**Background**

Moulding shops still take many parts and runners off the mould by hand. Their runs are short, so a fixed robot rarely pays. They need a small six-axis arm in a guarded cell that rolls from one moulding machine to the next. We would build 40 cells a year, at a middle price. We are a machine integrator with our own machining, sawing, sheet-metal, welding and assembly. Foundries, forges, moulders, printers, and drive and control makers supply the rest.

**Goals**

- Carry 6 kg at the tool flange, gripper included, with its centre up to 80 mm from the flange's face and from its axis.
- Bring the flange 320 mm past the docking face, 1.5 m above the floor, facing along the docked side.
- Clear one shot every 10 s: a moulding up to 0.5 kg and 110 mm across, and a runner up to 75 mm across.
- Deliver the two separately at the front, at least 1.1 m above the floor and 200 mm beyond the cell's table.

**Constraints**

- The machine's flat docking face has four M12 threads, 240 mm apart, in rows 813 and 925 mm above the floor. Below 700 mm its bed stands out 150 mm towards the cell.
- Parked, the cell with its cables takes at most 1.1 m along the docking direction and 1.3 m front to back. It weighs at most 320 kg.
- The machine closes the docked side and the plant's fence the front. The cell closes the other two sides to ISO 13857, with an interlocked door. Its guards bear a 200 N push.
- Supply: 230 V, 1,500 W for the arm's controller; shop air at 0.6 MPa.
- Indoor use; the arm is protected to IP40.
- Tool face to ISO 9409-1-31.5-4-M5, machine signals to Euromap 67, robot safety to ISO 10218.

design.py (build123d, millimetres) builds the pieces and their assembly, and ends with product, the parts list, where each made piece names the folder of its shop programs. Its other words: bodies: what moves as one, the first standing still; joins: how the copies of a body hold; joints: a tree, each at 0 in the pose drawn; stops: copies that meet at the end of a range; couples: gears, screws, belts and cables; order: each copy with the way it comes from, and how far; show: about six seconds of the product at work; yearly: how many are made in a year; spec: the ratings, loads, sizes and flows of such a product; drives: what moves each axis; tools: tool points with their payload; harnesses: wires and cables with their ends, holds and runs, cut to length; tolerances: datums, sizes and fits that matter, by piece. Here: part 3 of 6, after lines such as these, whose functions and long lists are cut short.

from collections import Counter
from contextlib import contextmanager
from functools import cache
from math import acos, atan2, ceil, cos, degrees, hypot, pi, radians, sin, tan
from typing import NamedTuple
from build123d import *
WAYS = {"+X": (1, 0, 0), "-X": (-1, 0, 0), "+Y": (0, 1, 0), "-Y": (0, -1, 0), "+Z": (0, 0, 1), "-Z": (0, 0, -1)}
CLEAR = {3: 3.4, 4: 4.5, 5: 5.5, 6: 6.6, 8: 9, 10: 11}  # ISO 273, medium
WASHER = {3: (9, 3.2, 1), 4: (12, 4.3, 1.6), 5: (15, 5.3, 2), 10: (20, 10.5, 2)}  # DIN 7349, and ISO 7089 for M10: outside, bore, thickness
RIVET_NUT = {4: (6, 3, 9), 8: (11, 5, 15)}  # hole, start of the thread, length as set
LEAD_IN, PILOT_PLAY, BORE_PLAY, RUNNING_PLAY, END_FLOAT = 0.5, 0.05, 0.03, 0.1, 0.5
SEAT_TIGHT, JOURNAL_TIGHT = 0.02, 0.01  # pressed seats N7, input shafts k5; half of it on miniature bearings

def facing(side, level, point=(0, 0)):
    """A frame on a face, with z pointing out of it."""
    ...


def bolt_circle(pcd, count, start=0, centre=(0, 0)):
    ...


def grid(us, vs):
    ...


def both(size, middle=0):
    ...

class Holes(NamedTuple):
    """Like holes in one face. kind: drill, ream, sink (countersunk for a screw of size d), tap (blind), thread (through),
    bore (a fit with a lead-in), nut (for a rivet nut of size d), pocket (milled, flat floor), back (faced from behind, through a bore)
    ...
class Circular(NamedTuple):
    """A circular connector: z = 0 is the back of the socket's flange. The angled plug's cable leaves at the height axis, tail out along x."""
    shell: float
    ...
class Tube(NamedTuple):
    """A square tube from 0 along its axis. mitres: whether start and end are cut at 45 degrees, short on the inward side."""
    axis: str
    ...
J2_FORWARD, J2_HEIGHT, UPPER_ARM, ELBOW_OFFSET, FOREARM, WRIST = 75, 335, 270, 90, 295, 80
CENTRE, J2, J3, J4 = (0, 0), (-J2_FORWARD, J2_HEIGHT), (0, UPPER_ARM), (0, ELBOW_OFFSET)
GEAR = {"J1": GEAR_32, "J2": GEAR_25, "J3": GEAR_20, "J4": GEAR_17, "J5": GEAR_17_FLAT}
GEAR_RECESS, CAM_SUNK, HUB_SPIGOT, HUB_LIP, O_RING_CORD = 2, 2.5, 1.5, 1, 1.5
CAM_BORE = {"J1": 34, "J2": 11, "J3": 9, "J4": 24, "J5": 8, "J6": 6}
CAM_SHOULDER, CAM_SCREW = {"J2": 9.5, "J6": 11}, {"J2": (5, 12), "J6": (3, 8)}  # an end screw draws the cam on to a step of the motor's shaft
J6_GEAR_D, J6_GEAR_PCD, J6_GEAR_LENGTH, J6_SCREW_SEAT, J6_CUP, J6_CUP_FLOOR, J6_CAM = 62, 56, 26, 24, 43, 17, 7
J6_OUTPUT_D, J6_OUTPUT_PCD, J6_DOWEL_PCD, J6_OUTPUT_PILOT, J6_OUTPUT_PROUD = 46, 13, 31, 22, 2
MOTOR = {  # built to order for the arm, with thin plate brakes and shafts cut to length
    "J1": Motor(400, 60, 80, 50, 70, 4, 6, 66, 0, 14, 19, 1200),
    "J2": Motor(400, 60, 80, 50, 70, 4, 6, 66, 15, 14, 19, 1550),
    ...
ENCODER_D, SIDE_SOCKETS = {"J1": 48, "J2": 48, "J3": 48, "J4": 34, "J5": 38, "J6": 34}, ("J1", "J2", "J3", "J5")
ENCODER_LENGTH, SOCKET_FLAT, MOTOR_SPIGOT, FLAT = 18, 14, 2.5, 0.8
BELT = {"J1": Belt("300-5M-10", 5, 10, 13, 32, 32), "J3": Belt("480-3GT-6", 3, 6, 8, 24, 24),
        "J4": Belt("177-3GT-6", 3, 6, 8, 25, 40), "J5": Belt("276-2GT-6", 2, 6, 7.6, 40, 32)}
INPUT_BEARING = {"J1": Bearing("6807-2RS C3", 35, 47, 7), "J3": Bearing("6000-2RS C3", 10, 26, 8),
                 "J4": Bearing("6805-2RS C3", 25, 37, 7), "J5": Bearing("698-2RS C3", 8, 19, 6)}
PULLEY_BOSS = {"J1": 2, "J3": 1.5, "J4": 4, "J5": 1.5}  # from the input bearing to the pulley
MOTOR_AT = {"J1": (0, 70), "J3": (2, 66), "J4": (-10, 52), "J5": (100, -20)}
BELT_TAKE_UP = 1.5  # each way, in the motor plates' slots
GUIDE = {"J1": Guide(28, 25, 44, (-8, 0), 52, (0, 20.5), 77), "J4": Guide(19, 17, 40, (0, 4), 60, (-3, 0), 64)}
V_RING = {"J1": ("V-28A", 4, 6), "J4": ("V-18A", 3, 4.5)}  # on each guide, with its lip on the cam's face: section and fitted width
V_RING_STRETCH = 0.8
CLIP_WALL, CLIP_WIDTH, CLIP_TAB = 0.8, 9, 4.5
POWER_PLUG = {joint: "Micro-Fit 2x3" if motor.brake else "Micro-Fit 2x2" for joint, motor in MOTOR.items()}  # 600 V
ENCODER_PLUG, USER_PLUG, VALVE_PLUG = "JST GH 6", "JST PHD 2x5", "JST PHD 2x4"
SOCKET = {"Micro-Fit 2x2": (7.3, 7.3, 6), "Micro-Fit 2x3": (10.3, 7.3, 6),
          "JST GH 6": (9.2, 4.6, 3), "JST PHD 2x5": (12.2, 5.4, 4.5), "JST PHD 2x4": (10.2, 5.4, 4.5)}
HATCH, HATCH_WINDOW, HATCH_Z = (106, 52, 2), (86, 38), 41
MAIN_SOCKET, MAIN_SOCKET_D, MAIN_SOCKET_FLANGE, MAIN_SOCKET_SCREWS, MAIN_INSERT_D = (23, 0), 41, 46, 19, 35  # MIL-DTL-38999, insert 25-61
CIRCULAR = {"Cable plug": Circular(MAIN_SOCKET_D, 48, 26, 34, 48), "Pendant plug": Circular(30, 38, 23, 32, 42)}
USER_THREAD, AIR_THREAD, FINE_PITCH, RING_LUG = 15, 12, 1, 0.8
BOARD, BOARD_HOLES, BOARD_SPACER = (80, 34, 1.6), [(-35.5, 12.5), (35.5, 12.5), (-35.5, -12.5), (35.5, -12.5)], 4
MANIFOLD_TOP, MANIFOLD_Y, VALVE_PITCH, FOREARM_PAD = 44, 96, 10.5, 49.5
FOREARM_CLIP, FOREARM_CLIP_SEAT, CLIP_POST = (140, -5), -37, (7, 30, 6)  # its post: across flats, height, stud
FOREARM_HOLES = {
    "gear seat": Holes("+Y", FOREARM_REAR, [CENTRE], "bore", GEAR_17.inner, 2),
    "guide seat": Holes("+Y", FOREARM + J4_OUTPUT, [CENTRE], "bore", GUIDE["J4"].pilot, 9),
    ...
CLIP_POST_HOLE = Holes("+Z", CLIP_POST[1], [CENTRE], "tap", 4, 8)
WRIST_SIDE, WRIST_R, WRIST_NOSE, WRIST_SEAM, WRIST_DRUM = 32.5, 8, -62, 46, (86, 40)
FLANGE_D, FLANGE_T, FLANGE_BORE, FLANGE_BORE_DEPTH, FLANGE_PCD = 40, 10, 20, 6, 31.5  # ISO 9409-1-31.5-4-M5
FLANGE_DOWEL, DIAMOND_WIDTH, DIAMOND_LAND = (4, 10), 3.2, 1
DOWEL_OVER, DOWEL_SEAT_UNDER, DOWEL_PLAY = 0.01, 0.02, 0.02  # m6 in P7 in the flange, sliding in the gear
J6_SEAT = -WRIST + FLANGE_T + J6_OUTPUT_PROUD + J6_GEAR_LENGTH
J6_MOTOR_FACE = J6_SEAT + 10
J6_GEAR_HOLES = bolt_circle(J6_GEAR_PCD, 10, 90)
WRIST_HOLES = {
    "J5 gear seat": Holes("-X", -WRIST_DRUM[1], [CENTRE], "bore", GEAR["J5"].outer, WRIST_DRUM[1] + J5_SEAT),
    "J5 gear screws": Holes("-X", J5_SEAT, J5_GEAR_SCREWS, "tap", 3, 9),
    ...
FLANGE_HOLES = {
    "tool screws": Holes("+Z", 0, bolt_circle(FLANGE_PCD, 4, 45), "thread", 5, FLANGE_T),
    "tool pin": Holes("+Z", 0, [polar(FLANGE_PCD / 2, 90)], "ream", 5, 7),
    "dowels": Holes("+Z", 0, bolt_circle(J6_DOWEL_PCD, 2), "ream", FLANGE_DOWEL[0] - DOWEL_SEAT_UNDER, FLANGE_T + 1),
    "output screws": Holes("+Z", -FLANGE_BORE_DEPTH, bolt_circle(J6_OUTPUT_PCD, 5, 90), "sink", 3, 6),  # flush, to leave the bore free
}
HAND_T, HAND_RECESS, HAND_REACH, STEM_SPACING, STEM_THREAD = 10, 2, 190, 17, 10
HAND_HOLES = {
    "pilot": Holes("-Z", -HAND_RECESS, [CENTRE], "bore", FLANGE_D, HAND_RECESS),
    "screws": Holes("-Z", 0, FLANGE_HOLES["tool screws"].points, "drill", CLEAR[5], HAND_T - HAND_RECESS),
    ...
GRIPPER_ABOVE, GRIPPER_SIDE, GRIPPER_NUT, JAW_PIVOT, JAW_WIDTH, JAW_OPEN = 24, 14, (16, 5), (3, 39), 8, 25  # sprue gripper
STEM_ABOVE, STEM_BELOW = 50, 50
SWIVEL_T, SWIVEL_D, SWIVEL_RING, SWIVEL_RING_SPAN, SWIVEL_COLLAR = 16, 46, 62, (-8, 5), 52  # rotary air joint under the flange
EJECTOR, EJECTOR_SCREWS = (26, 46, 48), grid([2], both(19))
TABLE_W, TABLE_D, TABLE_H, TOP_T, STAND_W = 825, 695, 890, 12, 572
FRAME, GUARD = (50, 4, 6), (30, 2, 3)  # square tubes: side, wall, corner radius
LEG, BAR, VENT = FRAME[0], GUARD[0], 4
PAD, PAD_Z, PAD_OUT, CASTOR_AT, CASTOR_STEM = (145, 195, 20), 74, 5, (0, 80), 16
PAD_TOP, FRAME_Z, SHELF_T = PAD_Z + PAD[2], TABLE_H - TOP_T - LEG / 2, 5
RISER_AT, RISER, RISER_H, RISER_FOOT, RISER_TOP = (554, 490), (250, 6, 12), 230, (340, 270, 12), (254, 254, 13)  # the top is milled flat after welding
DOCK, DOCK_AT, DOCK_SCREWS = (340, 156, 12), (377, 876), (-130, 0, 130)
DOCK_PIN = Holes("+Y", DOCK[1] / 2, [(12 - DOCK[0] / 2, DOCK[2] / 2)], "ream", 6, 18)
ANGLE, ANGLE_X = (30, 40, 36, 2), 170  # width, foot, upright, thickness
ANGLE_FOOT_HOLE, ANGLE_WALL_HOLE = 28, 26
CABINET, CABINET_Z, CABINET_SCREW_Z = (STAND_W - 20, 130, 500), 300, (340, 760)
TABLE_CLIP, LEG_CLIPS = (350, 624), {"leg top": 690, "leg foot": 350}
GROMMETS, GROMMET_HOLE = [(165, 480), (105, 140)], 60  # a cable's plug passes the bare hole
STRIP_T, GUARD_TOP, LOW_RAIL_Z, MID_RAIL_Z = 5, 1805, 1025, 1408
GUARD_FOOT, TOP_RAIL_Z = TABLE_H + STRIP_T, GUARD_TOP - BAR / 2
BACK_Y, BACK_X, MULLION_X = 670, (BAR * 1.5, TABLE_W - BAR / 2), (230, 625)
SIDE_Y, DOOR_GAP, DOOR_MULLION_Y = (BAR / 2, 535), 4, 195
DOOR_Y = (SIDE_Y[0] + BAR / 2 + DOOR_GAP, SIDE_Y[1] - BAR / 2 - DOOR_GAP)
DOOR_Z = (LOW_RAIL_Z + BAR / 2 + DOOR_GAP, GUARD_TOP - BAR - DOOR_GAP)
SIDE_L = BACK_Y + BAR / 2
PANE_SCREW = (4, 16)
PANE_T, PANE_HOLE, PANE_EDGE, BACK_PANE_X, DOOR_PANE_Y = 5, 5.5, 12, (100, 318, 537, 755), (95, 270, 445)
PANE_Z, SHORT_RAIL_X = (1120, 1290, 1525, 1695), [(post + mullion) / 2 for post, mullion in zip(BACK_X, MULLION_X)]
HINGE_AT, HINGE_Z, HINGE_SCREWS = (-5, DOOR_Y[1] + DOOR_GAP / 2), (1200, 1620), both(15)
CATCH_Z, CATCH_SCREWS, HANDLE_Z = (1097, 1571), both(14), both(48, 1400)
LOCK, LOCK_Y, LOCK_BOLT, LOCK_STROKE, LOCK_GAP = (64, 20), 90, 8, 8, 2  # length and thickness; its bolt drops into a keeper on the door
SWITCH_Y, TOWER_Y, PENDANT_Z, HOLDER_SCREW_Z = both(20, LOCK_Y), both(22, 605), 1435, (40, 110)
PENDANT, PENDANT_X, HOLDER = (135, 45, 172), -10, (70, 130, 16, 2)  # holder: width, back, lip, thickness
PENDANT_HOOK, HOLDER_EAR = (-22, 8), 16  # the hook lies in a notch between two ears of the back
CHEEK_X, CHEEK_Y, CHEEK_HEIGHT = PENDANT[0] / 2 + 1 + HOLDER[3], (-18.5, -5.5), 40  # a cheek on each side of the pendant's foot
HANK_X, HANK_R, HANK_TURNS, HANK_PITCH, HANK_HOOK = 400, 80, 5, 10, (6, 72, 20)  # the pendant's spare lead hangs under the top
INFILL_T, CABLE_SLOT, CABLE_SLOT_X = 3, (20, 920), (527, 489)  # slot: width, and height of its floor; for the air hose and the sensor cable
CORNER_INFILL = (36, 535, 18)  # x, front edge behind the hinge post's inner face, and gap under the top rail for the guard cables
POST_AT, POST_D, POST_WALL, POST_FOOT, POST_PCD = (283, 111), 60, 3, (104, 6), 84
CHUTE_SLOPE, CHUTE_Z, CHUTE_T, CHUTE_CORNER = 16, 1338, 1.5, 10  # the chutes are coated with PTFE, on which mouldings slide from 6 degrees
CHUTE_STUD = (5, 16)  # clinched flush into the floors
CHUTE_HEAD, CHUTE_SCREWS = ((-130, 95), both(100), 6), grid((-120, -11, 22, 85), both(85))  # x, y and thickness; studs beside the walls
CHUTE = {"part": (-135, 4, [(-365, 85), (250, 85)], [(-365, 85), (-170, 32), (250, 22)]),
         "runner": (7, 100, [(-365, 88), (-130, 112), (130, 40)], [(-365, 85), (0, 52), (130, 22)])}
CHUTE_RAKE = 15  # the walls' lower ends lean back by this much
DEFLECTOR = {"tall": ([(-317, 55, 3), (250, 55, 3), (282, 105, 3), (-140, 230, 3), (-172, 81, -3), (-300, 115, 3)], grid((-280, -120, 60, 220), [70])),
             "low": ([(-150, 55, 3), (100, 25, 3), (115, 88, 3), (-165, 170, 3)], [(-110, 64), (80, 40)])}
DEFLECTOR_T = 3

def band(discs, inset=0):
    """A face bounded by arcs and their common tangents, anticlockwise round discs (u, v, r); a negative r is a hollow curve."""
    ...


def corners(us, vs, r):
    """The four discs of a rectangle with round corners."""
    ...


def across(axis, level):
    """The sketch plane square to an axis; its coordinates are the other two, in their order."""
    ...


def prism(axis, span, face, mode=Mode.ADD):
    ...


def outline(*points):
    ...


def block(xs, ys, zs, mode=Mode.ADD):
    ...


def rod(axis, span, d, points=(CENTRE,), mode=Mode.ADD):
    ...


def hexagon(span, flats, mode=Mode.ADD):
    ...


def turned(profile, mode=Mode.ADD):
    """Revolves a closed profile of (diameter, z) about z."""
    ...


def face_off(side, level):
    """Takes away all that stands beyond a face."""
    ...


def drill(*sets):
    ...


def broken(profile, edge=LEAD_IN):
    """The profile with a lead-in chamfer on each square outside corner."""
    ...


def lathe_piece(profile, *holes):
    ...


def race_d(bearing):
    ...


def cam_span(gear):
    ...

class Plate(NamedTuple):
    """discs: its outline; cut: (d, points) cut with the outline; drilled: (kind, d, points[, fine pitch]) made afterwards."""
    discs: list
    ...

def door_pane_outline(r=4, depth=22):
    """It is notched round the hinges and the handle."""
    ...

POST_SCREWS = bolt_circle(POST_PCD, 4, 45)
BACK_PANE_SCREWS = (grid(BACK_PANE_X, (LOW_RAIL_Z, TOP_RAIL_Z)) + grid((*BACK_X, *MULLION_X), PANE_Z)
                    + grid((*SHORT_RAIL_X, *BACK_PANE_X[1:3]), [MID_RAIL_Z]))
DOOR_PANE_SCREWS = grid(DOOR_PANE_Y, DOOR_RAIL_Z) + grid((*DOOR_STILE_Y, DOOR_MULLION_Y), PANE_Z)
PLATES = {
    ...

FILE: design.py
    "Corner infill": Plate(corners((CORNER_INFILL[1], BACK_Y - BAR / 2), (GUARD_FOOT, GUARD_TOP - BAR - CORNER_INFILL[2]), 1), INFILL_T),
    "Back pane": Plate(corners((BACK_X[0] - PANE_EDGE, BACK_X[1] + PANE_EDGE), (LOW_RAIL_Z - PANE_EDGE, TOP_RAIL_Z + PANE_EDGE), 4), PANE_T, [],
                       [("drill", PANE_HOLE, BACK_PANE_SCREWS)]),
    "Door pane": Plate(door_pane_outline(), PANE_T, [], [("drill", PANE_HOLE, DOOR_PANE_SCREWS)]),
    "Post foot": Plate([(*CENTRE, POST_FOOT[0] / 2)], POST_FOOT[1], [(CLEAR[6], POST_SCREWS), (20, [CENTRE])]),
    "Post head": Plate(corners(*CHUTE_HEAD[:2], 6), CHUTE_HEAD[2], [], [("drill", CLEAR[5], CHUTE_SCREWS)]),
    **{f"{name.capitalize()} deflector": Plate(shape, DEFLECTOR_T, [(CLEAR[4], screws)]) for name, (shape, screws) in DEFLECTOR.items()},
}


def flat_piece(name, *edge_holes):
    plate = PLATES[name]
    with BuildPart() as piece:
        with BuildSketch():
            if len(plate.discs) == 1:
                Circle(plate.discs[0][2])
            else:
                add(band(plate.discs))
            for d, points in plate.cut:
                with Locations(*points):
                    Circle(d / 2, mode=Mode.SUBTRACT)
            for point in plate.slots[1]:
                with Locations(point):
                    SlotCenterToCenter(2 * BELT_TAKE_UP, CLEAR[4], rotation=plate.slots[0], mode=Mode.SUBTRACT)
        extrude(amount=plate.thickness)
        drill(*plate.holes, *edge_holes)
    return piece.part


def make_j1_motor_plate():
    return flat_piece("J1 motor plate")


def make_j4_motor_plate():
    return flat_piece("J4 motor plate")


def make_j5_motor_plate():
    return flat_piece("J5 motor plate")


def make_j2_gear_cap():
    return flat_piece("J2 gear cap")


def make_connector_plate():
    return flat_piece("Connector plate")


def make_battery_hatch():
    return flat_piece("Battery hatch")


def make_deck_lid():
    return flat_piece("Deck lid")


def make_root_lid():
    return flat_piece("Root lid")


def make_j1_stop_keeper():
    return flat_piece("J1 stop keeper")


def make_j2_buffer():
    return flat_piece("J2 buffer")


def make_j3_buffer():
    return flat_piece("J3 buffer")


def make_fork_lid():
    return flat_piece("Fork lid")


def make_elbow_cap():
    return flat_piece("Elbow cap")


def make_encoder_board():
    return flat_piece("Encoder board")


def make_table_top():
    return flat_piece("Table top")


def make_shelf():
    return flat_piece("Shelf")


def make_corner_pad():
    return flat_piece("Corner pad")


def make_docking_plate():
    return flat_piece("Docking plate", DOCK_PIN)


def make_riser_foot():
    return flat_piece("Riser foot")


def make_riser_top():
    return flat_piece("Riser top")


def make_base_plate():
    return flat_piece("Base plate")


def make_side_strip():
    return flat_piece("Side strip")


def make_back_strip():
    return flat_piece("Back strip")


def make_back_infill():
    return flat_piece("Back infill")


def make_side_infill():
    return flat_piece("Side infill")


def make_corner_infill():
    return flat_piece("Corner infill")


def make_back_pane():
    return flat_piece("Back pane")


def make_door_pane():
    return flat_piece("Door pane")


def make_post_foot():
    return flat_piece("Post foot")


def make_post_head():
    return flat_piece("Post head")


def make_tall_deflector():
    return flat_piece("Tall deflector")


def make_low_deflector():
    return flat_piece("Low deflector")


# ================================================================ tubes of table, riser and guards

def wall_holes(side, section, along, kind, d, axis):
    """Holes on the middle line of one wall."""
    first = "XYZ".replace(side[1], "")[0] == axis
    return Holes(side, sum(WAYS[side]) * section[0] / 2, [(s, 0) if first else (0, s) for s in along], kind, d, section[1])


def tube(axis, section, start, end, holes=(), vent=None, **ends):
    """A tube between two coordinates of the cell; holes: (wall, coordinates along it, kind, d)."""
    sets = [wall_holes(side, section, [s - start for s in along], kind, d, axis) for side, along, kind, d in holes]
    return Tube(axis, section, end - start, sets + ([wall_holes(vent, section, [80], "drill", VENT, axis)] if vent else []), **ends)


UNDER_FRAME, UNDER_TOP_RAIL, OVER_LOW_RAIL = FRAME_Z - LEG / 2, GUARD_TOP - BAR, LOW_RAIL_Z + BAR / 2
MITRED, TOP_MITRED = dict(mitres=(True, True)), dict(mitres=(False, True))
TUBES = {
    "Front leg": tube("Z", FRAME, PAD_TOP, UNDER_FRAME),
    "Rear leg": tube("Z", FRAME, PAD_TOP, UNDER_FRAME, [("+Y", CABINET_SCREW_Z, "drill", CLEAR[8]), ("-Y", CABINET_SCREW_Z, "drill", 15),
                                                        ("-X", LEG_CLIPS.values(), "thread", 4)]),
    "Shelf rail": tube("X", FRAME, LEG, STAND_W - LEG, vent="+Y"),
    "Cross rail": tube("Y", FRAME, LEG, TABLE_D - LEG, vent="-X"),
    "Long rail": tube("X", FRAME, 0, TABLE_W, [("+Y", [TABLE_W - HANK_X], "thread", HANK_HOOK[0])], inward="+Y", **MITRED),
    "Left rail": tube("Y", FRAME, 0, TABLE_D, inward="+X", **MITRED),
    "Right rail": tube("Y", FRAME, 0, TABLE_D, [("+X", [DOCK_AT[0] + s for s in DOCK_SCREWS], "nut", 8)], inward="-X", **MITRED),
    "Riser tube": tube("Z", RISER, RISER_FOOT[2], RISER_H - RISER_TOP[2]),
    "Back corner post": tube("Z", GUARD, GUARD_FOOT, GUARD_TOP, [("-X", [TOP_RAIL_Z], "nut", 4), ("+Y", PANE_Z, "nut", 4)], inward="+X", **TOP_MITRED),
    "Back end post": tube("Z", GUARD, GUARD_FOOT, GUARD_TOP, [("+Y", PANE_Z, "nut", 4)], inward="-X", **TOP_MITRED),
    "Back top rail": tube("X", GUARD, BAR, TABLE_W, [("+Y", BACK_PANE_X, "nut", 4)], **MITRED),
    "Back low rail": tube("X", GUARD, 2 * BAR, TABLE_W - BAR, [("+Y", BACK_PANE_X, "nut", 4)]),
    "Back mullion": tube("Z", GUARD, OVER_LOW_RAIL, UNDER_TOP_RAIL, [("+Y", PANE_Z, "nut", 4)]),
    "Short mid rail": tube("X", GUARD, 2 * BAR, MULLION_X[0] - BAR / 2, [("+Y", SHORT_RAIL_X[:1], "nut", 4)]),
    "Long mid rail": tube("X", GUARD, MULLION_X[0] + BAR / 2, MULLION_X[1] - BAR / 2, [("+Y", BACK_PANE_X[1:3], "nut", 4)]),
    "Latch post": tube("Z", GUARD, GUARD_FOOT, GUARD_TOP, [("+X", [z + s for z in CATCH_Z for s in CATCH_SCREWS], "nut", 4),
                                                         ("-Y", [PENDANT_Z + s for s in HOLDER_SCREW_Z], "nut", 4)], inward="+Y", **TOP_MITRED),
    "Hinge post": tube("Z", GUARD, GUARD_FOOT, UNDER_TOP_RAIL, [("-X", [z + s for z in HINGE_Z for s in HINGE_SCREWS], "nut", 4)]),
    "Side top rail": tube("Y", GUARD, 0, SIDE_L, [("+X", SWITCH_Y, "nut", 4), ("+Z", TOWER_Y, "nut", 4), ("+X", [BACK_Y], "drill", CLEAR[4]),
                                                  ("-X", [BACK_Y], "drill", 10)], mitres=(True, False)),
    "Side low rail": tube("Y", GUARD, BAR, SIDE_Y[1] - BAR / 2, vent="-Z"),
    "Door latch stile": tube("Z", GUARD, *DOOR_Z, [("-X", (*HANDLE_Z, *PANE_Z), "nut", 4)], inward="+Y", **MITRED),
    "Door hinge stile": tube("Z", GUARD, *DOOR_Z, [("-X", [z + s for z in HINGE_Z for s in HINGE_SCREWS] + [*PANE_Z], "nut", 4)], inward="-Y", **MITRED),
    "Door top rail": tube("Y", GUARD, *DOOR_Y, [("-X", DOOR_PANE_Y, "nut", 4), ("+X", SWITCH_Y, "nut", 4)], **MITRED),
    "Door bottom rail": tube("Y", GUARD, *DOOR_Y, [("-X", DOOR_PANE_Y, "nut", 4)], inward="+Z", **MITRED),
    "Door mullion": tube("Z", GUARD, DOOR_Z[0] + BAR, DOOR_Z[1] - BAR, [("-X", PANE_Z, "nut", 4)]),
}


def sawn_piece(name):
    bar = TUBES[name]
    (side, wall, radius), along, inward = bar.section, Vector(WAYS["+" + bar.axis]), Vector(WAYS[bar.inward])
    with BuildPart() as piece:
        with BuildSketch(across(bar.axis, 0)):
            RectangleRounded(side, side, radius)
            RectangleRounded(side - 2 * wall, side - 2 * wall, radius - wall, mode=Mode.SUBTRACT)
        extrude(amount=bar.length, dir=along)
        for mitred, at, way in zip(bar.mitres, (side / 2, bar.length - side / 2), (1, -1)):
            if mitred:
                split(bisect_by=Plane(along * at, z_dir=along * way - inward))
        drill(*bar.holes)
    return piece.part


def make_front_leg():
    return sawn_piece("Front leg")


def make_rear_leg():
    return sawn_piece("Rear leg")


def make_shelf_rail():
    return sawn_piece("Shelf rail")


def make_cross_rail():
    return sawn_piece("Cross rail")


def make_long_rail():
    return sawn_piece("Long rail")


def make_left_rail():
    return sawn_piece("Left rail")


def make_right_rail():
    return sawn_piece("Right rail")


def make_riser_tube():
    return sawn_piece("Riser tube")


def make_back_corner_post():
    return sawn_piece("Back corner post")


def make_back_end_post():
    return sawn_piece("Back end post")


def make_back_top_rail():
    return sawn_piece("Back top rail")


def make_back_low_rail():
    return sawn_piece("Back low rail")

def make_back_mullion():
    return sawn_piece("Back mullion")


def make_short_mid_rail():
    return sawn_piece("Short mid rail")


def make_long_mid_rail():
    return sawn_piece("Long mid rail")


def make_latch_post():
    return sawn_piece("Latch post")


def make_hinge_post():
    return sawn_piece("Hinge post")


def make_side_top_rail():
    return sawn_piece("Side top rail")


def make_side_low_rail():
    return sawn_piece("Side low rail")


def make_door_latch_stile():
    return sawn_piece("Door latch stile")


def make_door_hinge_stile():
    return sawn_piece("Door hinge stile")


def make_door_top_rail():
    return sawn_piece("Door top rail")


def make_door_bottom_rail():
    return sawn_piece("Door bottom rail")


def make_door_mullion():
    return sawn_piece("Door mullion")


# ================================================================ chutes and brackets

POST_LENGTH = CHUTE_Z - CHUTE_HEAD[2] / cos(radians(CHUTE_SLOPE)) - TABLE_H - POST_FOOT[1]


def make_post():
    with BuildPart() as post:
        with BuildSketch():
            Circle(POST_D / 2)
            Circle(POST_D / 2 - POST_WALL, mode=Mode.SUBTRACT)
        extrude(amount=POST_LENGTH + POST_D)
        split(bisect_by=Plane(Pos(0, 0, POST_LENGTH) * Rot(CHUTE_SLOPE, 0, 0)), keep=Keep.BOTTOM)
    return post.part


def channel(axis, span, sides, thickness, height=300):
    """A U of sheet, bent at an inside radius of one thickness, with its floor on z = 0."""
    with BuildSketch(mode=Mode.PRIVATE) as section:
        add(band(corners(sides, (0, height), 2 * thickness)))
        add(band(corners(sides, (0, height), 2 * thickness), thickness), mode=Mode.SUBTRACT)
    prism(axis, span, section.face())


def chute_wall(heights):
    """A wall's edge, from the floor's lower end round to its upper end."""
    (start, first), end = heights[0], heights[-1][0]
    return [(start, 8), (start - CHUTE_RAKE, first), *heights[1:], (end, 8)]


def blunted(face, points):
    """The face with those corners rounded."""
    return face.fillet_2d(CHUTE_CORNER, [face.vertices().sort_by_distance(p)[0] for p in points])


def chute(name, screws):
    left, right, *walls = CHUTE[name]
    start, end = walls[0][0][0], walls[0][-1][0]
    with BuildPart() as trough:
        channel("Y", (start - CHUTE_RAKE, end), (left, right), CHUTE_T)
        for side, heights in zip((left - 1, right + 1), walls):
            beyond = [(end + 9, 8), (end + 9, 310), (start - 50, 310), (start - 50, -1), (start, -1)]
            prism("X", (side, (left + right) / 2), blunted(outline(*chute_wall(heights), *beyond), chute_wall(heights)[1:-1]), Mode.SUBTRACT)
        rod("Z", (0, CHUTE_T), CHUTE_STUD[0], CHUTE_SCREWS, Mode.SUBTRACT)
        rod("X", (left, left + CHUTE_T), CLEAR[4], screws, Mode.SUBTRACT)
    return trough.part


def make_part_chute():
    return chute("part", DEFLECTOR["tall"][1])


def make_runner_chute():
    return chute("runner", DEFLECTOR["low"][1])


HOLDER_DEPTH, HOLDER_NOTCH = PENDANT[1] + 2 * HOLDER[3] + 6, (PENDANT_HOOK[0] - 1, PENDANT_HOOK[1] + 1)


def make_pendant_holder():
    width, back, lip, thickness = HOLDER
    with BuildPart() as holder:
        channel("Y", CHEEK_Y, both(CHEEK_X), thickness)
        face_off("+Z", CHEEK_HEIGHT)
        channel("X", both(width / 2), (-HOLDER_DEPTH, 0), thickness)
        face_off("+Z", back + HOLDER_EAR)
        block(both(width), (-HOLDER_DEPTH, -HOLDER_DEPTH / 2), (lip, back + HOLDER_EAR), Mode.SUBTRACT)
        block(HOLDER_NOTCH, (-thickness, 0), (back, back + HOLDER_EAR), Mode.SUBTRACT)
        rod("Y", (-thickness, 0), CLEAR[4], grid([BAR / 2 - PENDANT_X], HOLDER_SCREW_Z), Mode.SUBTRACT)
    return holder.part


def make_controller_angle():
    width, foot, upright, thickness = ANGLE
    with BuildPart() as angle:
        channel("X", both(width / 2), (-2 * foot, 0), thickness)
        face_off("+Z", upright)
        face_off("-Y", -foot)
        rod("Z", (0, thickness), CLEAR[5], [(0, -ANGLE_FOOT_HOLE)], Mode.SUBTRACT)
        rod("Y", (-thickness, 0), CLEAR[5], [(0, ANGLE_WALL_HOLE)], Mode.SUBTRACT)
    return angle.part


# ================================================================ bought: fasteners, bearings, gears, motors, belts

HEADS = {"ISO4762": {3: (5.5, 3, 2.5), 4: (7, 4, 3), 5: (8.5, 5, 4), 6: (10, 6, 5), 8: (13, 8, 6), 10: (16, 10, 8)},
         "ISO7380": {3: (5.7, 1.65, 2), 4: (7.6, 2.2, 2.5), 5: (9.5, 2.75, 3)},
         "ISO10642": {3: (6.72, 0, 2), 4: (8.96, 0, 2.5), 5: (11.2, 0, 3), 8: (17.92, 0, 5)}, "ISO4026": {4: (4, 0, 2), 6: (6, 0, 3)}}  # across, high, key


@cache
def make_screw(name):
    standard, size = name.split(" M")
    d, length = (int(v) for v in size.split("x"))
    head, high, key = HEADS[standard][d]
    tip = min(0.12 * d, 0.6)
    top = {"ISO4762": [(d, 0), (head, 0), (head, 0.9 * high), (0.9 * head, high)], "ISO4026": [(d, 0)],
           "ISO7380": [(d, 0), (head, 0), (head, 0.15 * high), (0.85 * head, 0.6 * high), (0.5 * head, high)],
           "ISO10642": [(d, (d - head) / 2), (head, 0)]}[standard]
    with BuildPart() as screw:
        turned([(0, -length), (d - 2 * tip, -length), (d, tip - length), *top, (0, high)])
        hexagon((high - 0.5 * d, high), key, Mode.SUBTRACT)
    return screw.part


def make_pane_screw():
    """Its washer is captive; z = 0 is the washer's underside."""
    d, length = PANE_SCREW
    outside, _, thickness = WASHER[d]
    with BuildPart() as screw:
        rod("Z", (0, thickness), outside)
        with Locations((0, 0, thickness)):
            add(make_screw(f"ISO7380 M{d}x{length}"))
    return screw.part


def make_nut(d, flats, height):
    with BuildPart() as nut:
        hexagon((0, height), flats)
        rod("Z", (0, height), d, mode=Mode.SUBTRACT)
    return nut.part


def make_lock_nut(d, flats, body, height):
    with BuildPart() as nut:
        add(make_nut(d, flats, body))
        turned([(d, body), (flats - 0.4, body), (flats - 1.4, height), (d, height)])
    return nut.part


def make_stud(d, length):
    return lathe_piece([(0, 0), (d, 0), (d, length - 0.6), (d - 1.2, length), (0, length)])


def make_rivet_nut(d):
    """As set, with the bulge behind the wall."""
    hole, start, length = RIVET_NUT[d]
    bulge = [(hole, -start), (hole + 2, -start), (hole + 2, 1 - start), (hole, 1 - start)]
    return lathe_piece([(d, -length), (hole, -length), *bulge, (hole, -LEAD_IN), (hole + 2 * LEAD_IN, 0), (CLEAR[d], 0), (CLEAR[d], -start), (d, -start)])


def make_ring(outside, bore, length):
    return lathe_piece([(bore, 0), (outside, 0), (outside, length), (bore, length)])


def make_dowel(d, length):
    return lathe_piece(broken([(d, 0), (d, length), (0, length), (0, 0)]))


def make_diamond_pin(d, length):
    """The upper half is a round shank, m6; the lower half slides in its hole, and bears on two lands along y."""
    head, shank = d - DOWEL_PLAY, d + DOWEL_OVER
    flanks = [(DIAMOND_LAND / 2, -d / 2), (DIAMOND_WIDTH / 2, 0), (DIAMOND_LAND / 2, d / 2)]
    with BuildPart() as pin:
        add(make_dowel(head, length))
        prism("Z", (0, length / 2), outline(*flanks, *((-x, -y) for x, y in flanks)), Mode.INTERSECT)
        turned([(0, length / 2), (shank, length / 2), (shank, length - LEAD_IN), (shank - LEAD_IN, length), (0, length)])
    return pin.part


def make_grooved_pin(d, length):
    """ISO 8741: the ridges beside its three grooves bite into the hole."""
    ridges = d + 0.08
    return lathe_piece([(0, 0), (d - 1, 0), (d, 0.5), (d, length / 2), (ridges, length / 2), (ridges, length - 1.5), (d - 1, length), (0, length)])


def make_standoff():
    return make_ring(4.2, 3, BOARD_SPACER + HATCH[2])


def raceway(d, middle, size):
    """Three points of a profile: the row of balls or rollers, as a ridge."""
    return [(d, middle - size), (d + 2 * size, middle), (d, middle + size)]


def make_inner_ring(bearing):
    d, width = race_d(bearing), bearing.width
    return lathe_piece([(bearing.bore, 0), (d, 0), *raceway(d, width / 2, width / 4), (d, width), (bearing.bore, width)])


def make_outer_ring(bearing):
    d, width, land = race_d(bearing) + RUNNING_PLAY / 2, bearing.width, bearing.outer - 0.3 * (bearing.outer - bearing.bore)
    return lathe_piece([(bearing.outer, 0), (land, 0), (land, 0.3), (d, 0.3), *raceway(d, width / 2, width / 4), (d, width - 0.3),
                        (land, width - 0.3), (land, width), (bearing.outer, width)])


def make_flexspline(gear):
    """The hat, with the outer ring of the crossed-roller bearing and its O-ring groove."""
    race, outer, rim, groove = gear.inner + RUNNING_PLAY / 2, gear.outer - PILOT_PLAY, gear.length - CAM_SUNK, gear.inner + 2.4
    with BuildPart() as hat:
        turned([(race, 0), (groove, 0), (groove, 1.15), (groove + 4.2, 1.15), (groove + 4.2, 0), (outer, 0), (outer, gear.ring), (race, gear.ring),
                *raceway(race, gear.ring / 2 + 1, gear.ring / 6)[::-1], (race, 1.3), (gear.cup, 1.3), (gear.cup, rim), (gear.cup - 1.4, rim),
                (gear.cup - 1.4, 0.5), (race, 0.5)])
        rod("Z", (0, gear.ring), CLEAR[gear.screw], gear.outer_circle(), Mode.SUBTRACT)
    return hat.part


def output_holes(gear):
    return Holes("+Z", gear.length, gear.inner_circle(), "tap", gear.screw, 2.5 * gear.screw)


def make_circular_spline(gear):
    """The rigid ring, with the inner ring of the crossed-roller bearing."""
    race, teeth, recess = gear.inner - PILOT_PLAY, cam_span(gear)[0], gear.length - GEAR_RECESS
    return lathe_piece([(race, 2), *raceway(race, gear.ring / 2 + 1, gear.ring / 6), (race, gear.length), (gear.pilot, gear.length),
                        (gear.pilot, recess), (gear.cup + RUNNING_PLAY, recess), (gear.cup + RUNNING_PLAY, teeth), (gear.cup + 3, teeth),
                        (gear.cup + 3, 2)], output_holes(gear))


J6_CAM_START, J6_RACE = CAM_SHOULDER["J6"] + J6_SEAT - J6_MOTOR_FACE, J6_CUP_FLOOR + 4
J6_CAM_SPAN = (J6_CAM_START, J6_CAM_START + J6_CAM)
J6_OUTPUT_HOLES = Holes("+Z", J6_GEAR_LENGTH, FLANGE_HOLES["output screws"].points, "tap", 3, 7)
J6_DOWEL_HOLES = Holes("+Z", J6_GEAR_LENGTH + J6_OUTPUT_PROUD, FLANGE_HOLES["dowels"].points, "ream", FLANGE_DOWEL[0], FLANGE_DOWEL[1] / 2 + 0.5)


def make_wave_generator(joint):
    cup, (low, high) = (J6_CUP, J6_CAM_SPAN) if joint == "J6" else (GEAR[joint].cup, cam_span(GEAR[joint]))
    bore, fit = CAM_BORE[joint], -SEAT_TIGHT if joint in BELT else BORE_PLAY  # pressed on an input shaft, screwed on to a motor's
    with BuildPart() as cam:
        turned([(bore + fit, low), (cup - 1.5, low), (cup - 1.5, high), (bore + fit, high)])
        block((bore / 2 - FLAT, bore / 2 + 1), both(bore / 2), (low, high))
    return cam.part


def make_j6_circular_spline():
    race, outer = J6_OUTPUT_D + RUNNING_PLAY / 2, J6_GEAR_D - PILOT_PLAY
    return lathe_piece([(J6_CUP + RUNNING_PLAY, 0), (outer, 0), (outer, J6_SCREW_SEAT), (race + 3, J6_SCREW_SEAT), (race + 3, J6_GEAR_LENGTH),
                        (race, J6_GEAR_LENGTH), *raceway(race, J6_RACE, 2)[::-1], (race, 11), (J6_CUP + RUNNING_PLAY, 11)],
                       Holes("+Z", J6_SCREW_SEAT, J6_GEAR_HOLES, "drill", CLEAR[3], J6_SCREW_SEAT))


def make_j6_flexspline():
    face, floor, rim = J6_GEAR_LENGTH + J6_OUTPUT_PROUD, J6_CUP_FLOOR, J6_CAM_START
    return lathe_piece([(0, floor), (J6_CUP - 1.4, floor), (J6_CUP - 1.4, rim), (J6_CUP, rim), (J6_CUP, floor), (J6_OUTPUT_D, floor),
                        *raceway(J6_OUTPUT_D, J6_RACE, 2), (J6_OUTPUT_D, face), (J6_OUTPUT_PILOT, face), (J6_OUTPUT_PILOT, J6_GEAR_LENGTH),
                        (0, J6_GEAR_LENGTH)], J6_OUTPUT_HOLES, J6_DOWEL_HOLES)


def motor_holes(joint):
    motor = MOTOR[joint]
    kind, d = ("thread", motor.screw) if joint == "J3" else ("drill", CLEAR[motor.screw])
    return Holes("+Z", 0, bolt_circle(motor.pcd, 4, 45), kind, d, motor.flange)


def winding_span(motor):
    return 6 - motor.case, -motor.flange - 3


def make_motor_case(joint):
    motor = MOTOR[joint]
    with BuildPart() as case:
        block(both(motor.frame / 2), both(motor.frame / 2), (-motor.case, 0))
        rod("Z", (-motor.case, 0), motor.corners, mode=Mode.INTERSECT)
        rod("Z", (-motor.case, -motor.flange), 1.5 * motor.screw + 8, bolt_circle(motor.pcd + 6, 4, 45), Mode.SUBTRACT)
        rod("Z", (0, MOTOR_SPIGOT), motor.pilot - PILOT_PLAY)
        rod("Z", (-motor.case, MOTOR_SPIGOT), motor.shaft + RUNNING_PLAY / 2, mode=Mode.SUBTRACT)
        rod("Z", winding_span(motor), motor.frame - 6, mode=Mode.SUBTRACT)
        drill(motor_holes(joint))
    return case.part


def make_stator(joint):
    motor = MOTOR[joint]
    (low, high), bore, outside = winding_span(motor), motor.frame / 2 + 1, motor.frame - 6
    return lathe_piece([(bore, low), (outside, low), (outside, high), (bore, high)])


def shaft_end_hole(joint):
    return Holes("+Z", MOTOR[joint].reach, [CENTRE], "tap", *CAM_SCREW[joint])


def make_rotor(joint):
    motor = MOTOR[joint]
    (low, high), d, tail, magnets = winding_span(motor), motor.shaft, -motor.case - motor.brake - 5, motor.frame / 2
    low, high = low + RUNNING_PLAY, high - RUNNING_PLAY
    end_d, step = (CAM_BORE[joint], CAM_SHOULDER[joint]) if joint in CAM_SCREW else (d, MOTOR_SPIGOT + 0.5)
    with BuildPart() as rotor:
        turned([(0, tail), (d, tail), (d, low), (magnets, low), (magnets, high), (d, high), (d, step), (0, step)])
        turned([(0, step), (end_d, step), (end_d, motor.reach - 0.3), (end_d - 0.6, motor.reach), (0, motor.reach)])
        block((end_d / 2 - FLAT, d), both(d), (step, motor.reach), Mode.SUBTRACT)
        if joint in CAM_SCREW:
            drill(shaft_end_hole(joint))
    return rotor.part


def make_brake(joint):
    motor = MOTOR[joint]
    low, bore = -motor.case - motor.brake, motor.shaft + 0.5
    return lathe_piece([(bore, low), (motor.frame - 4, low), (motor.frame - 4, -motor.case), (bore, -motor.case)])


def motor_sockets(joint):
    """The mouths of the power and the encoder socket: on the side of the motor, or on its end."""
    motor = MOTOR[joint]
    end = -motor.case - motor.brake - ENCODER_LENGTH
    if joint in SIDE_SOCKETS:
        return [facing("-X", -SOCKET_FLAT, (y, end + ENCODER_LENGTH / 2)) for y in (-6, 7)]
    return [facing("-Z", end, (0, y)) for y in (-6, 7)]


def cut_socket(place, plug):
    with Locations(place):
        Box(*SOCKET[plug], align=(Align.CENTER, Align.CENTER, Align.MAX), mode=Mode.SUBTRACT)


def make_encoder(joint):
    motor = MOTOR[joint]
    top = -motor.case - motor.brake
    with BuildPart() as encoder:
        rod("Z", (top - ENCODER_LENGTH, top), ENCODER_D[joint])
        face_off("-X", -SOCKET_FLAT)
        rod("Z", (top - 6, top), motor.shaft + 1, mode=Mode.SUBTRACT)
        for place, plug in zip(motor_sockets(joint), (POWER_PLUG[joint], ENCODER_PLUG)):
            cut_socket(place, plug)
    return encoder.part


def tip_radius(belt, teeth):
    return belt.pitch * (teeth / (2 * pi) - 0.125)


def make_pulley(belt, teeth, bore, boss=0):
    """A motor's pulley has flanges; an input pulley has a boss and none, so that the slack belt slides on from the side."""
    tip, rim = tip_radius(belt, teeth), (belt.pulley - belt.width - 0.6) / 2
    with BuildPart() as pulley:
        with BuildSketch():
            Circle(tip)
            with PolarLocations(tip - 0.08 * belt.pitch, teeth, 180 / teeth):
                Circle(0.29 * belt.pitch, mode=Mode.SUBTRACT)
        extrude(amount=belt.pulley)
        if boss:
            rod("Z", (-boss, 0), bore + 2)
        else:
            for span in ((0, rim), (belt.pulley - rim, belt.pulley)):
                rod("Z", span, 2 * tip + 4)
        rod("Z", (-boss, belt.pulley), bore + BORE_PLAY, mode=Mode.SUBTRACT)
        rod("X", (0, tip + 1), 4, [(0, belt.pulley / 2)], Mode.SUBTRACT)
    return pulley.part


def make_motor_pulley(joint):
    return make_pulley(BELT[joint], BELT[joint].motor_teeth, MOTOR[joint].shaft)


def make_input_pulley(joint):
    return make_pulley(BELT[joint], BELT[joint].input_teeth, INPUT_BEARING[joint].bore, PULLEY_BOSS[joint])


INPUT_AT = {"J1": CENTRE, "J3": J3, "J4": J4, "J5": CENTRE}


def make_belt(joint):
    belt = BELT[joint]
    wheels = [(*MOTOR_AT[joint], tip_radius(belt, belt.motor_teeth)), (*INPUT_AT[joint], tip_radius(belt, belt.input_teeth))]
    with BuildPart() as loop:
        prism("Z", both(belt.width / 2), band(wheels, -belt.pitch / 4))
        prism("Z", both(belt.width / 2), band(wheels), Mode.SUBTRACT)
    return loop.part


def make_v_ring(joint):
    """With its lip bent back as fitted, and its bore before it is stretched on."""
    d, (_, section, width) = GUIDE[joint].outside, V_RING[joint]
    bore = d - V_RING_STRETCH
    return lathe_piece([(bore, 0), (d + 2 * section, 0), (d + 1.6 * section, 0.5 * width), (d + 0.7 * section, 0.55 * width),
                        (d + 2.6 * section, width - 0.4), (d + 2.4 * section, width), (bore, 0.72 * width)])


def make_clip_post():
    flats, height, stud = CLIP_POST
    with BuildPart() as post:
        hexagon((0, height), flats)
        rod("Z", (-stud, 0), 4)
        drill(CLIP_POST_HOLE)
    return post.part


def clip_eye(bore):
    """The middle of a P-clip's eye, from its screw's seat; the bundle runs along y."""
    return Pos(bore / 2 + CLIP_WALL + CLIP_TAB, 0, bore / 2 + CLIP_WALL)


def make_clip(bore):
    x, _, z = clip_eye(bore).position
    with BuildPart() as clip:
        block((-CLIP_TAB, x), both(CLIP_WIDTH / 2), (0, 2 * CLIP_WALL))
        rod("Y", both(CLIP_WIDTH / 2), bore + 2 * CLIP_WALL, [(x, z)])
        rod("Y", both(CLIP_WIDTH / 2), bore, [(x, z)], Mode.SUBTRACT)
        rod("Z", (0, 2 * CLIP_WALL), CLEAR[4], mode=Mode.SUBTRACT)
    return clip.part


# ================================================================ bought: sockets, air and vacuum

def make_main_socket():
    with BuildPart() as socket:
        prism("Z", (0, 3), band(corners(both(MAIN_SOCKET_FLANGE / 2), both(MAIN_SOCKET_FLANGE / 2), 4)))
        rod("Z", (-4, 18), MAIN_SOCKET_D)
        rod("Z", (-4, 18), MAIN_INSERT_D, mode=Mode.SUBTRACT)
        rod("Z", (0, 3), CLEAR[3], grid(both(MAIN_SOCKET_SCREWS), both(MAIN_SOCKET_SCREWS)), Mode.SUBTRACT)
    return socket.part


def make_contact_insert():
    with BuildPart() as insert:
        rod("Z", (-8, 16), MAIN_INSERT_D)
    return insert.part


def make_main_plug(name):
    shell, nut, gland, axis, tail = CIRCULAR[name]
    top = axis + gland / 2 + 3.5
    with BuildPart() as plug:
        turned([(shell, 7), (nut, 7), (nut, 20), (shell + 2, 20), (shell + 2, top - 3), (shell - 4, top), (0, top), (0, 18), (shell, 18)])
        rod("X", (0, tail), gland, [(0, axis)])
    return plug.part


USER_SOCKET_ENDS, BULKHEAD_ENDS = (-12, 14), (-14, 14)
SENSOR_PLUG, SENSOR_THREAD = Circular(12, 15, 9, 26, 24), (6, USER_SOCKET_ENDS[1])  # M12 x 1 to IEC 61076-2-101


def make_user_socket():
    (low, high), d = USER_SOCKET_ENDS, USER_THREAD
    with BuildPart() as socket:
        turned([(0, low), (d, low), (d, 0), (20, 0), (20, 3), (15, 3), (15, high), (SENSOR_PLUG.shell, high), (SENSOR_PLUG.shell, 5),
                (8.2, 5), (8.2, high - 0.5), (0, high - 0.5)])
        cut_socket(facing("-Z", low), USER_PLUG)
    return socket.part


def make_sensor_plug():
    (shell, nut, gland, axis, tail), (tip, seat) = SENSOR_PLUG, SENSOR_THREAD
    with BuildPart() as plug:
        turned([(8.4, tip), (shell, tip), (shell, seat), (nut, seat), (nut, seat + 7), (shell + 1, seat + 7), (shell + 1, axis + 5), (shell - 1, axis + 6),
                (0, axis + 6), (0, seat), (8.4, seat)])
        rod("X", (0, tail), gland, [(0, axis)])
    return plug.part


def make_air_bulkhead():
    low, high = BULKHEAD_ENDS
    with BuildPart() as fitting:
        turned([(0, low), (AIR_THREAD, low), (AIR_THREAD, 0), (11, 0), (11, high), (0, high)])
        hexagon((0, 6), AIR_THREAD + 2)
        rod("Z", (low, high), 3, mode=Mode.SUBTRACT)
        rod("Z", (low, low + REDUCER_STEM[1]), REDUCER_STEM[0], mode=Mode.SUBTRACT)
    return fitting.part


# Inside the arm all hoses are 4 across, since a thicker one would not bear the joints' twist: the 6 line runs as two side by side
REDUCER_STEM, REDUCER_D, REDUCER_LENGTH, HOSE_BORE = (6, 12), 8, 15, {4: 2.5, 6: 4}
REDUCER_PORTS = {"Hose reducer": [CENTRE], "Twin reducer": grid(both(REDUCER_D / 2), [0])}


def make_reducer(name):
    """z = 0 is the mouth of the bulkhead fitting that its stem is pushed into."""
    (d, stem), ports = REDUCER_STEM, REDUCER_PORTS[name]
    with BuildPart() as reducer:
        rod("Z", (-stem, 0), d)
        rod("Z", (0, REDUCER_LENGTH), REDUCER_D, {CENTRE, *ports})
        rod("Z", (-stem, 3), HOSE_BORE[d], mode=Mode.SUBTRACT)
        rod("Z", (2, 6), REDUCER_D - 2, {CENTRE, *ports}, Mode.SUBTRACT)
        rod("Z", (6, REDUCER_LENGTH), HOSE_BORE[4], ports, Mode.SUBTRACT)
    return reducer.part


MANIFOLD_X, MANIFOLD_UNDER, VALVE_UNDER, OUTLET_TOP, AIR_SUPPLY = (-15, 28), 32, 17, 60, (-9, 106)
PUSH_IN, USED_OUTLETS = (4, 12), FOREARM_HOLES["valve outlets"].points[3:5]  # hose and depth; the outlets for ejector and gripper
MANIFOLD_SOCKET = facing("+Y", MANIFOLD_Y + 18, (14, 37.5))
MANIFOLD_HOLES = Holes("+Z", MANIFOLD_TOP, FOREARM_HOLES["manifold"].points, "tap", 3, 7)


def make_valve_manifold():
    with BuildPart() as manifold:
        block(MANIFOLD_X, both(18, MANIFOLD_Y), (MANIFOLD_UNDER, MANIFOLD_TOP))
        rod("Z", (MANIFOLD_TOP, OUTLET_TOP), 8, FOREARM_HOLES["valve outlets"].points)
        rod("Z", (MANIFOLD_UNDER, OUTLET_TOP), 2.5, FOREARM_HOLES["valve outlets"].points, Mode.SUBTRACT)
        rod("Z", (OUTLET_TOP - PUSH_IN[1], OUTLET_TOP), PUSH_IN[0], FOREARM_HOLES["valve outlets"].points, Mode.SUBTRACT)
        rod("Z", (MANIFOLD_UNDER, MANIFOLD_UNDER + 8), 2.5, [AIR_SUPPLY], Mode.SUBTRACT)
        cut_socket(MANIFOLD_SOCKET, VALVE_PLUG)
        drill(MANIFOLD_HOLES)
    return manifold.part


def make_blanking_plug():
    d, depth = PUSH_IN
    return lathe_piece(broken([(d, -depth), (d, 0), (d + 2, 0), (d + 2, 4), (0, 4), (0, -depth)], 0.3))


def make_valve():
    with BuildPart() as valve:
        block((-3, 42), both(5), (VALVE_UNDER, MANIFOLD_UNDER))
        chamfer(valve.faces().sort_by(Axis.Z)[0].edges(), 1)
    return valve.part


EJECTOR_PORTS = [facing("+Z", EJECTOR[2] / 2 + 8, at) for at in ((7, 18), (19, 18), (19, 7), (19, -4))]  # supply, through in, vacuum, through out
EJECTOR_LEAD = facing("+Y", EJECTOR[1] / 2, (6, 12))


def make_ejector():
    width, length, height = EJECTOR
    with BuildPart() as ejector:
        prism("X", (0, width), band(corners(both(length / 2), both(height / 2), 3)))
        push_in_fittings(EJECTOR_PORTS)
        rod("X", (0, width), CLEAR[3], EJECTOR_SCREWS, Mode.SUBTRACT)
        rod("X", (8, width), 6.5, EJECTOR_SCREWS, Mode.SUBTRACT)
        block((width - 1, width), (-18, 12), both(11), Mode.SUBTRACT)
    return ejector.part


SWIVEL_INLETS = [Rot(0, 0, turn) * facing("+X", SWIVEL_RING / 2 + 8, (0, sum(SWIVEL_RING_SPAN) / 2)) for turn in (175, 155)]
SWIVEL_OUTLETS = [Rot(0, 0, turn) * facing("+X", SWIVEL_COLLAR / 2 + 8, (0, 9.5)) for turn in (112, 68, 90)]  # two for vacuum, one for the gripper


def push_in_fittings(mouths):
    with Locations(*mouths):
        Cylinder(4, 10, align=(Align.CENTER, Align.CENTER, Align.MAX))


def make_swivel_core():
    """It lies between flange and hand; z = 0 is the flange's face."""
    (low, high), seat, spigot = SWIVEL_RING_SPAN, SWIVEL_T - HAND_RECESS, FLANGE_D - PILOT_PLAY
    with BuildPart() as core:
        turned([(FLANGE_D, low), (SWIVEL_D, low), *raceway(SWIVEL_D, 0, 2), (SWIVEL_D, high + 0.3), (SWIVEL_COLLAR, high + 0.3), (SWIVEL_COLLAR, seat),
                (spigot, seat), (spigot, SWIVEL_T), (FLANGE_BORE, SWIVEL_T), (FLANGE_BORE, 0), (FLANGE_D, 0)])
        push_in_fittings(SWIVEL_OUTLETS)
        for name in ("screws", "pin"):
            rod("Z", (0, SWIVEL_T), HAND_HOLES[name].d, HAND_HOLES[name].points, Mode.SUBTRACT)
    return core.part


def make_swivel_ring():
    """Two posts on the wrist's nose keep it from turning."""
    (low, high), bore, posts, nose = SWIVEL_RING_SPAN, SWIVEL_D + RUNNING_PLAY, WRIST_HOLES["swivel"].points, -WRIST - WRIST_NOSE
    with BuildPart() as ring:
        turned([(bore, low), (SWIVEL_RING, low), (SWIVEL_RING, high), (bore, high), *raceway(bore, 0, 2)[::-1]])
        for x, y in posts:
            prism("Z", (low, low + 4), band([(x, y, 4), (0.82 * x, 0.82 * y, 4)]))
        rod("Z", (nose, low), 7, posts)
        rod("Z", (nose, low + 4), CLEAR[3], posts, Mode.SUBTRACT)
        push_in_fittings(SWIVEL_INLETS)
    return ring.part


def make_suction_stem():
    """Screwed in from above: z = 0 is the top of the hand bar, and +z points to the work."""
    with BuildPart() as stem:
        turned([(2.5, -STEM_ABOVE), (9, -STEM_ABOVE), (9, 14 - STEM_ABOVE), (6, 14 - STEM_ABOVE), (6, -12), (STEM_THREAD, -12), (STEM_THREAD, 26), (8, 26), (8, STEM_BELOW),
                (5, STEM_BELOW), (5, STEM_BELOW + 3), (6, STEM_BELOW + 3), (5, STEM_BELOW + 5), (2.5, STEM_BELOW + 5)])
        hexagon((-5, 0), 14)
        rod("Z", (-5, 0), 2.5, mode=Mode.SUBTRACT)
    return stem.part


def make_suction_cup():
    z = STEM_BELOW
    return lathe_piece([(5, z), (9, z), (9, z + 6), (16, z + 11), (14.5, z + 11), (5, z + 6), (5, z + 5), (6, z + 3), (5, z + 3)])


JAW_TIP, JAW_BOSS, JAW_TEETH, JAW_TOOTH = STEM_BELOW + 16, 3.5, 6, (2, 0.6)  # the jaws reach 5 past the cups' lips; tooth: pitch and height


def jaw_face():
    """The toothed line on which the jaws meet, from their tips inward."""
    pitch, height = JAW_TOOTH
    return [(-height * (k % 2), JAW_TIP - k * pitch / 2) for k in range(2 * JAW_TEETH + 1)]


def make_gripper_body():
    """A single-acting cylinder with a fixed jaw; z = 0 is the top of the hand bar, and the air comes down its shank."""
    half, root = GRIPPER_SIDE / 2, JAW_PIVOT[1] - 5
    with BuildPart() as body:
        block(both(half), both(half), (HAND_T, root + 9))
        block(both(JAW_WIDTH / 2 + RUNNING_PLAY), both(half), (root, JAW_TIP), Mode.SUBTRACT)
        prism("X", both(half), outline((-half, root), (4 - half, root), (4 - half, root + 14), *jaw_face()[::-1], (3 - half, JAW_TIP), (-half, JAW_TIP - 8)))
        rod("X", both(half), 3, [JAW_PIVOT])
        turned([(2.5, -GRIPPER_ABOVE), (8, -GRIPPER_ABOVE), (8, -10), (STEM_THREAD, -10), (STEM_THREAD, HAND_T), (2.5, HAND_T)])
    return body.part


def make_gripper_jaw():
    """Open, as its spring holds it; at the end of its stroke its teeth lie in those of the fixed jaw."""
    y, z = JAW_PIVOT
    shut = outline((0, z), (2 * y, z), (2 * y, JAW_TIP - 8), (y + 1, JAW_TIP), *jaw_face())
    with BuildPart() as jaw:
        prism("X", both(JAW_WIDTH / 2), shut.rotate(Axis((y, z, 0), WAYS["+Z"]), -JAW_OPEN))
        rod("X", both(JAW_WIDTH / 2), 2 * JAW_BOSS, [JAW_PIVOT])
        rod("X", both(JAW_WIDTH / 2), 3 + RUNNING_PLAY / 2, [JAW_PIVOT], Mode.SUBTRACT)
    return jaw.part


# ================================================================ bought: the cell's fittings

WHEEL_D, WHEEL_WIDTH, WHEEL_TRAIL, WHEEL_AXLE = 50, 34, 18, 10


def make_levelling_foot():
    return lathe_piece([(0, 0), (62, 0), (62, 10), (34, 20), (24, 20), (24, 28), (16, 28), (16, PAD_TOP + 16), (0, PAD_TOP + 16)])


def make_castor_fork():
    with BuildPart() as fork:
        prism("X", both(WHEEL_WIDTH / 2 + 4), band([(WHEEL_TRAIL, WHEEL_D / 2, 9), (16, PAD_Z - 16, 4), (-16, PAD_Z - 16, 4)]))
        block(both(WHEEL_WIDTH / 2 + 0.2), both(50), (0, PAD_Z - 15), Mode.SUBTRACT)
        turned([(0, PAD_Z - 13), (60, PAD_Z - 13), (60, PAD_Z - 5), (28, PAD_Z - 5), (28, PAD_Z), (CASTOR_STEM, PAD_Z),
                (CASTOR_STEM, PAD_TOP), (0, PAD_TOP)])
        rod("X", both(WHEEL_WIDTH / 2 + 6), WHEEL_AXLE, [(WHEEL_TRAIL, WHEEL_D / 2)])
    return fork.part


def make_castor_wheel():
    with BuildPart() as wheel:
        rod("X", both(WHEEL_WIDTH / 2), WHEEL_D, [(WHEEL_TRAIL, WHEEL_D / 2)])
        fillet(wheel.edges().filter_by(GeomType.CIRCLE), 4)
        rod("X", both(WHEEL_WIDTH / 2), WHEEL_AXLE + RUNNING_PLAY, [(WHEEL_TRAIL, WHEEL_D / 2)], Mode.SUBTRACT)
    return wheel.part


def make_grommet():
    hole = GROMMET_HOLE
    return lathe_piece([(hole - 6, 2), (hole - 6, -TOP_T - 2), (hole + 3, -TOP_T - 2), (hole + 3, -TOP_T), (hole, -TOP_T), (hole, 0), (hole + 8, 0), (hole + 6, 2)])

def make_cable_hook():
    """A square screw hook with a collar; z = 0 is the wall."""
    d, reach, rise = HANK_HOOK
    with BuildPart() as hook:
        with BuildLine():
            FilletPolyline((0, 0, -8), (0, 0, reach), (0, rise, reach), radius=1.5 * d)
        with BuildSketch(across("Z", -8)):
            Circle(d / 2)
        sweep()
        rod("Z", (0, 2), 2 * d)
    return hook.part


def make_tube_cap():
    side, wall, radius = GUARD
    with BuildPart() as cap:
        prism("Y", (0, 3), band(corners(both(side / 2), both(side / 2), radius)))
        prism("Y", (-8, 0), band(corners(both(side / 2), both(side / 2), radius), wall))
    return cap.part


HINGE_LEAF = BAR / 2 + DOOR_GAP / 2


def hinge_leaf(way):
    """About the pin; the leaf lies on the tubes' outer face."""
    with BuildPart() as leaf:
        block((2.5, 5), (way * 1, way * 24), both(25))
        rod("Z", both(25), 10.4, mode=Mode.SUBTRACT)
        for span in ([(-25, -8.1), (8.1, 25)] if way > 0 else [both(8)]):
            rod("Z", span, 9.8)
            block((2.5, 5), (0, way * 8), span)
        rod("Z", both(25), 5 if way > 0 else 5.1, mode=Mode.ADD if way > 0 else Mode.SUBTRACT)
        rod("X", (0, 5), CLEAR[4], grid([way * HINGE_LEAF], HINGE_SCREWS), Mode.SUBTRACT)
    return leaf.part


def make_door_catch():
    with BuildPart() as catch:
        prism("X", (0, 4), band(corners((-10, 40), both(22), 3)))
        prism("X", (0, 14), band(corners((12, 40), both(18), 3)))
        rod("X", (0, 4), CLEAR[4], grid([0], CATCH_SCREWS), Mode.SUBTRACT)
    return catch.part


def make_door_handle():
    half = (HANDLE_Z[1] - HANDLE_Z[0]) / 2
    with BuildPart() as handle:
        prism("Y", both(7), band(corners((-36, 30), both(half + 8), 14)))
        prism("Y", both(7), band(corners((-27, 30), both(half - 8), 6)), Mode.SUBTRACT)
        face_off("+X", 0)
        rod("X", (-40, 0), CLEAR[4], grid([0], both(half)), Mode.SUBTRACT)
        rod("X", (-40, -6), 9.5, grid([0], both(half)), Mode.SUBTRACT)
    return handle.part


LOCK_AXIS, LOCK_PLUNGER = (LOCK[1] / 2, LOCK_Y), (12, (-10, 2))  # the solenoid's plunger: diameter and span, with the bolt out


def lock_half(span):
    """About the middle of its rail; x = 0 lies on the tube."""
    length, thickness = LOCK
    prism("X", (0, thickness), band(corners(both(length / 2, LOCK_Y), span, 3)))
    rod("X", (0, thickness), CLEAR[4], grid(SWITCH_Y, [0]), Mode.SUBTRACT)
    rod("X", (6, thickness), 8.5, grid(SWITCH_Y, [0]), Mode.SUBTRACT)


def make_door_lock():
    d, (low, high) = LOCK_PLUNGER
    with BuildPart() as case:
        lock_half(both(BAR / 2))
        rod("Z", (low, high + LOCK_STROKE), d + RUNNING_PLAY, [LOCK_AXIS], Mode.SUBTRACT)
        rod("Z", (-BAR / 2, low), LOCK_BOLT + RUNNING_PLAY, [LOCK_AXIS], Mode.SUBTRACT)
    return case.part


def make_lock_bolt():
    (d, (low, high)), tip = LOCK_PLUNGER, -BAR / 2 - LOCK_STROKE
    return lathe_piece(broken([(LOCK_BOLT, tip), (LOCK_BOLT, low), (d, low), (d, high), (0, high), (0, tip)]))


def make_lock_keeper():
    top = BAR / 2 + DOOR_GAP - LOCK_GAP
    with BuildPart() as keeper:
        lock_half((-BAR / 2, top))
        drill(Holes("+Z", top, [LOCK_AXIS], "bore", LOCK_BOLT + 2, LOCK_STROKE))
    return keeper.part


TOWER_POLE, TOWER_D, TOWER_BODY, TOWER_LENS, TOWER_CAP, TOWER_BOLT = 225, 42, 48, 36, 8, 5


def make_tower_pole():
    """With the centre bolt that holds the tiers together."""
    half, top = (TOWER_Y[1] - TOWER_Y[0]) / 2, TOWER_POLE + TOWER_BODY + 3 * TOWER_LENS + TOWER_CAP
    with BuildPart() as pole:
        prism("Z", (0, 5), band(corners(both(12), both(half + 8), 6)))
        turned([(0, 0), (23, 0), (23, 24), (18, 24), (18, TOWER_POLE), (TOWER_BOLT, TOWER_POLE), (TOWER_BOLT, top), (10, top), (9, top + 2), (0, top + 2)])
        rod("Z", (0, 5), CLEAR[4], grid([0], both(half)), Mode.SUBTRACT)
    return pole.part


def make_tower_body():
    return lathe_piece([(TOWER_BOLT, 0), (24, 0), (TOWER_D, 12), (TOWER_D, TOWER_BODY), (TOWER_BOLT, TOWER_BODY)])


PENDANT_STOP, PENDANT_CORD = (36, PENDANT[2] - 14), (48, 0)


def make_pendant():
    width, depth, height = PENDANT
    with BuildPart() as pendant:
        prism("Y", both(depth / 2), band(corners(both(width / 2), (0, height), 14)))
        fillet(pendant.faces().filter_by(Axis.Y).edges(), 6)
        rod("Y", both(depth / 2), 50, [PENDANT_STOP])
        rod("Z", (-30, 10), 18, [PENDANT_CORD])
        block(both(52), (-depth / 2, 2 - depth / 2), (42, 132), Mode.SUBTRACT)
        rod("Y", (-depth / 2 - 1.5, 0), 11, grid(range(-45, 46, 18), (15, 31)))
        edge, behind = HOLDER[1] - HOLDER[3] + 1, HOLDER_DEPTH / 2 + 1.5  # its hook goes over the holder's top edge
        block(PENDANT_HOOK, (0, behind + 3), (edge, edge + 4))
        block(PENDANT_HOOK, (behind, behind + 3), (edge - 15, edge))
    return pendant.part


def make_pendant_screen():
    with BuildPart() as screen:
        block(both(52), (0.5 - PENDANT[1] / 2, 2 - PENDANT[1] / 2), (42, 132))
    return screen.part


def make_stop_button():
    return lathe_piece([(0, 0), (18, 0), (18, 8), (32, 8), (32, 16), (24, 20), (0, 20)])
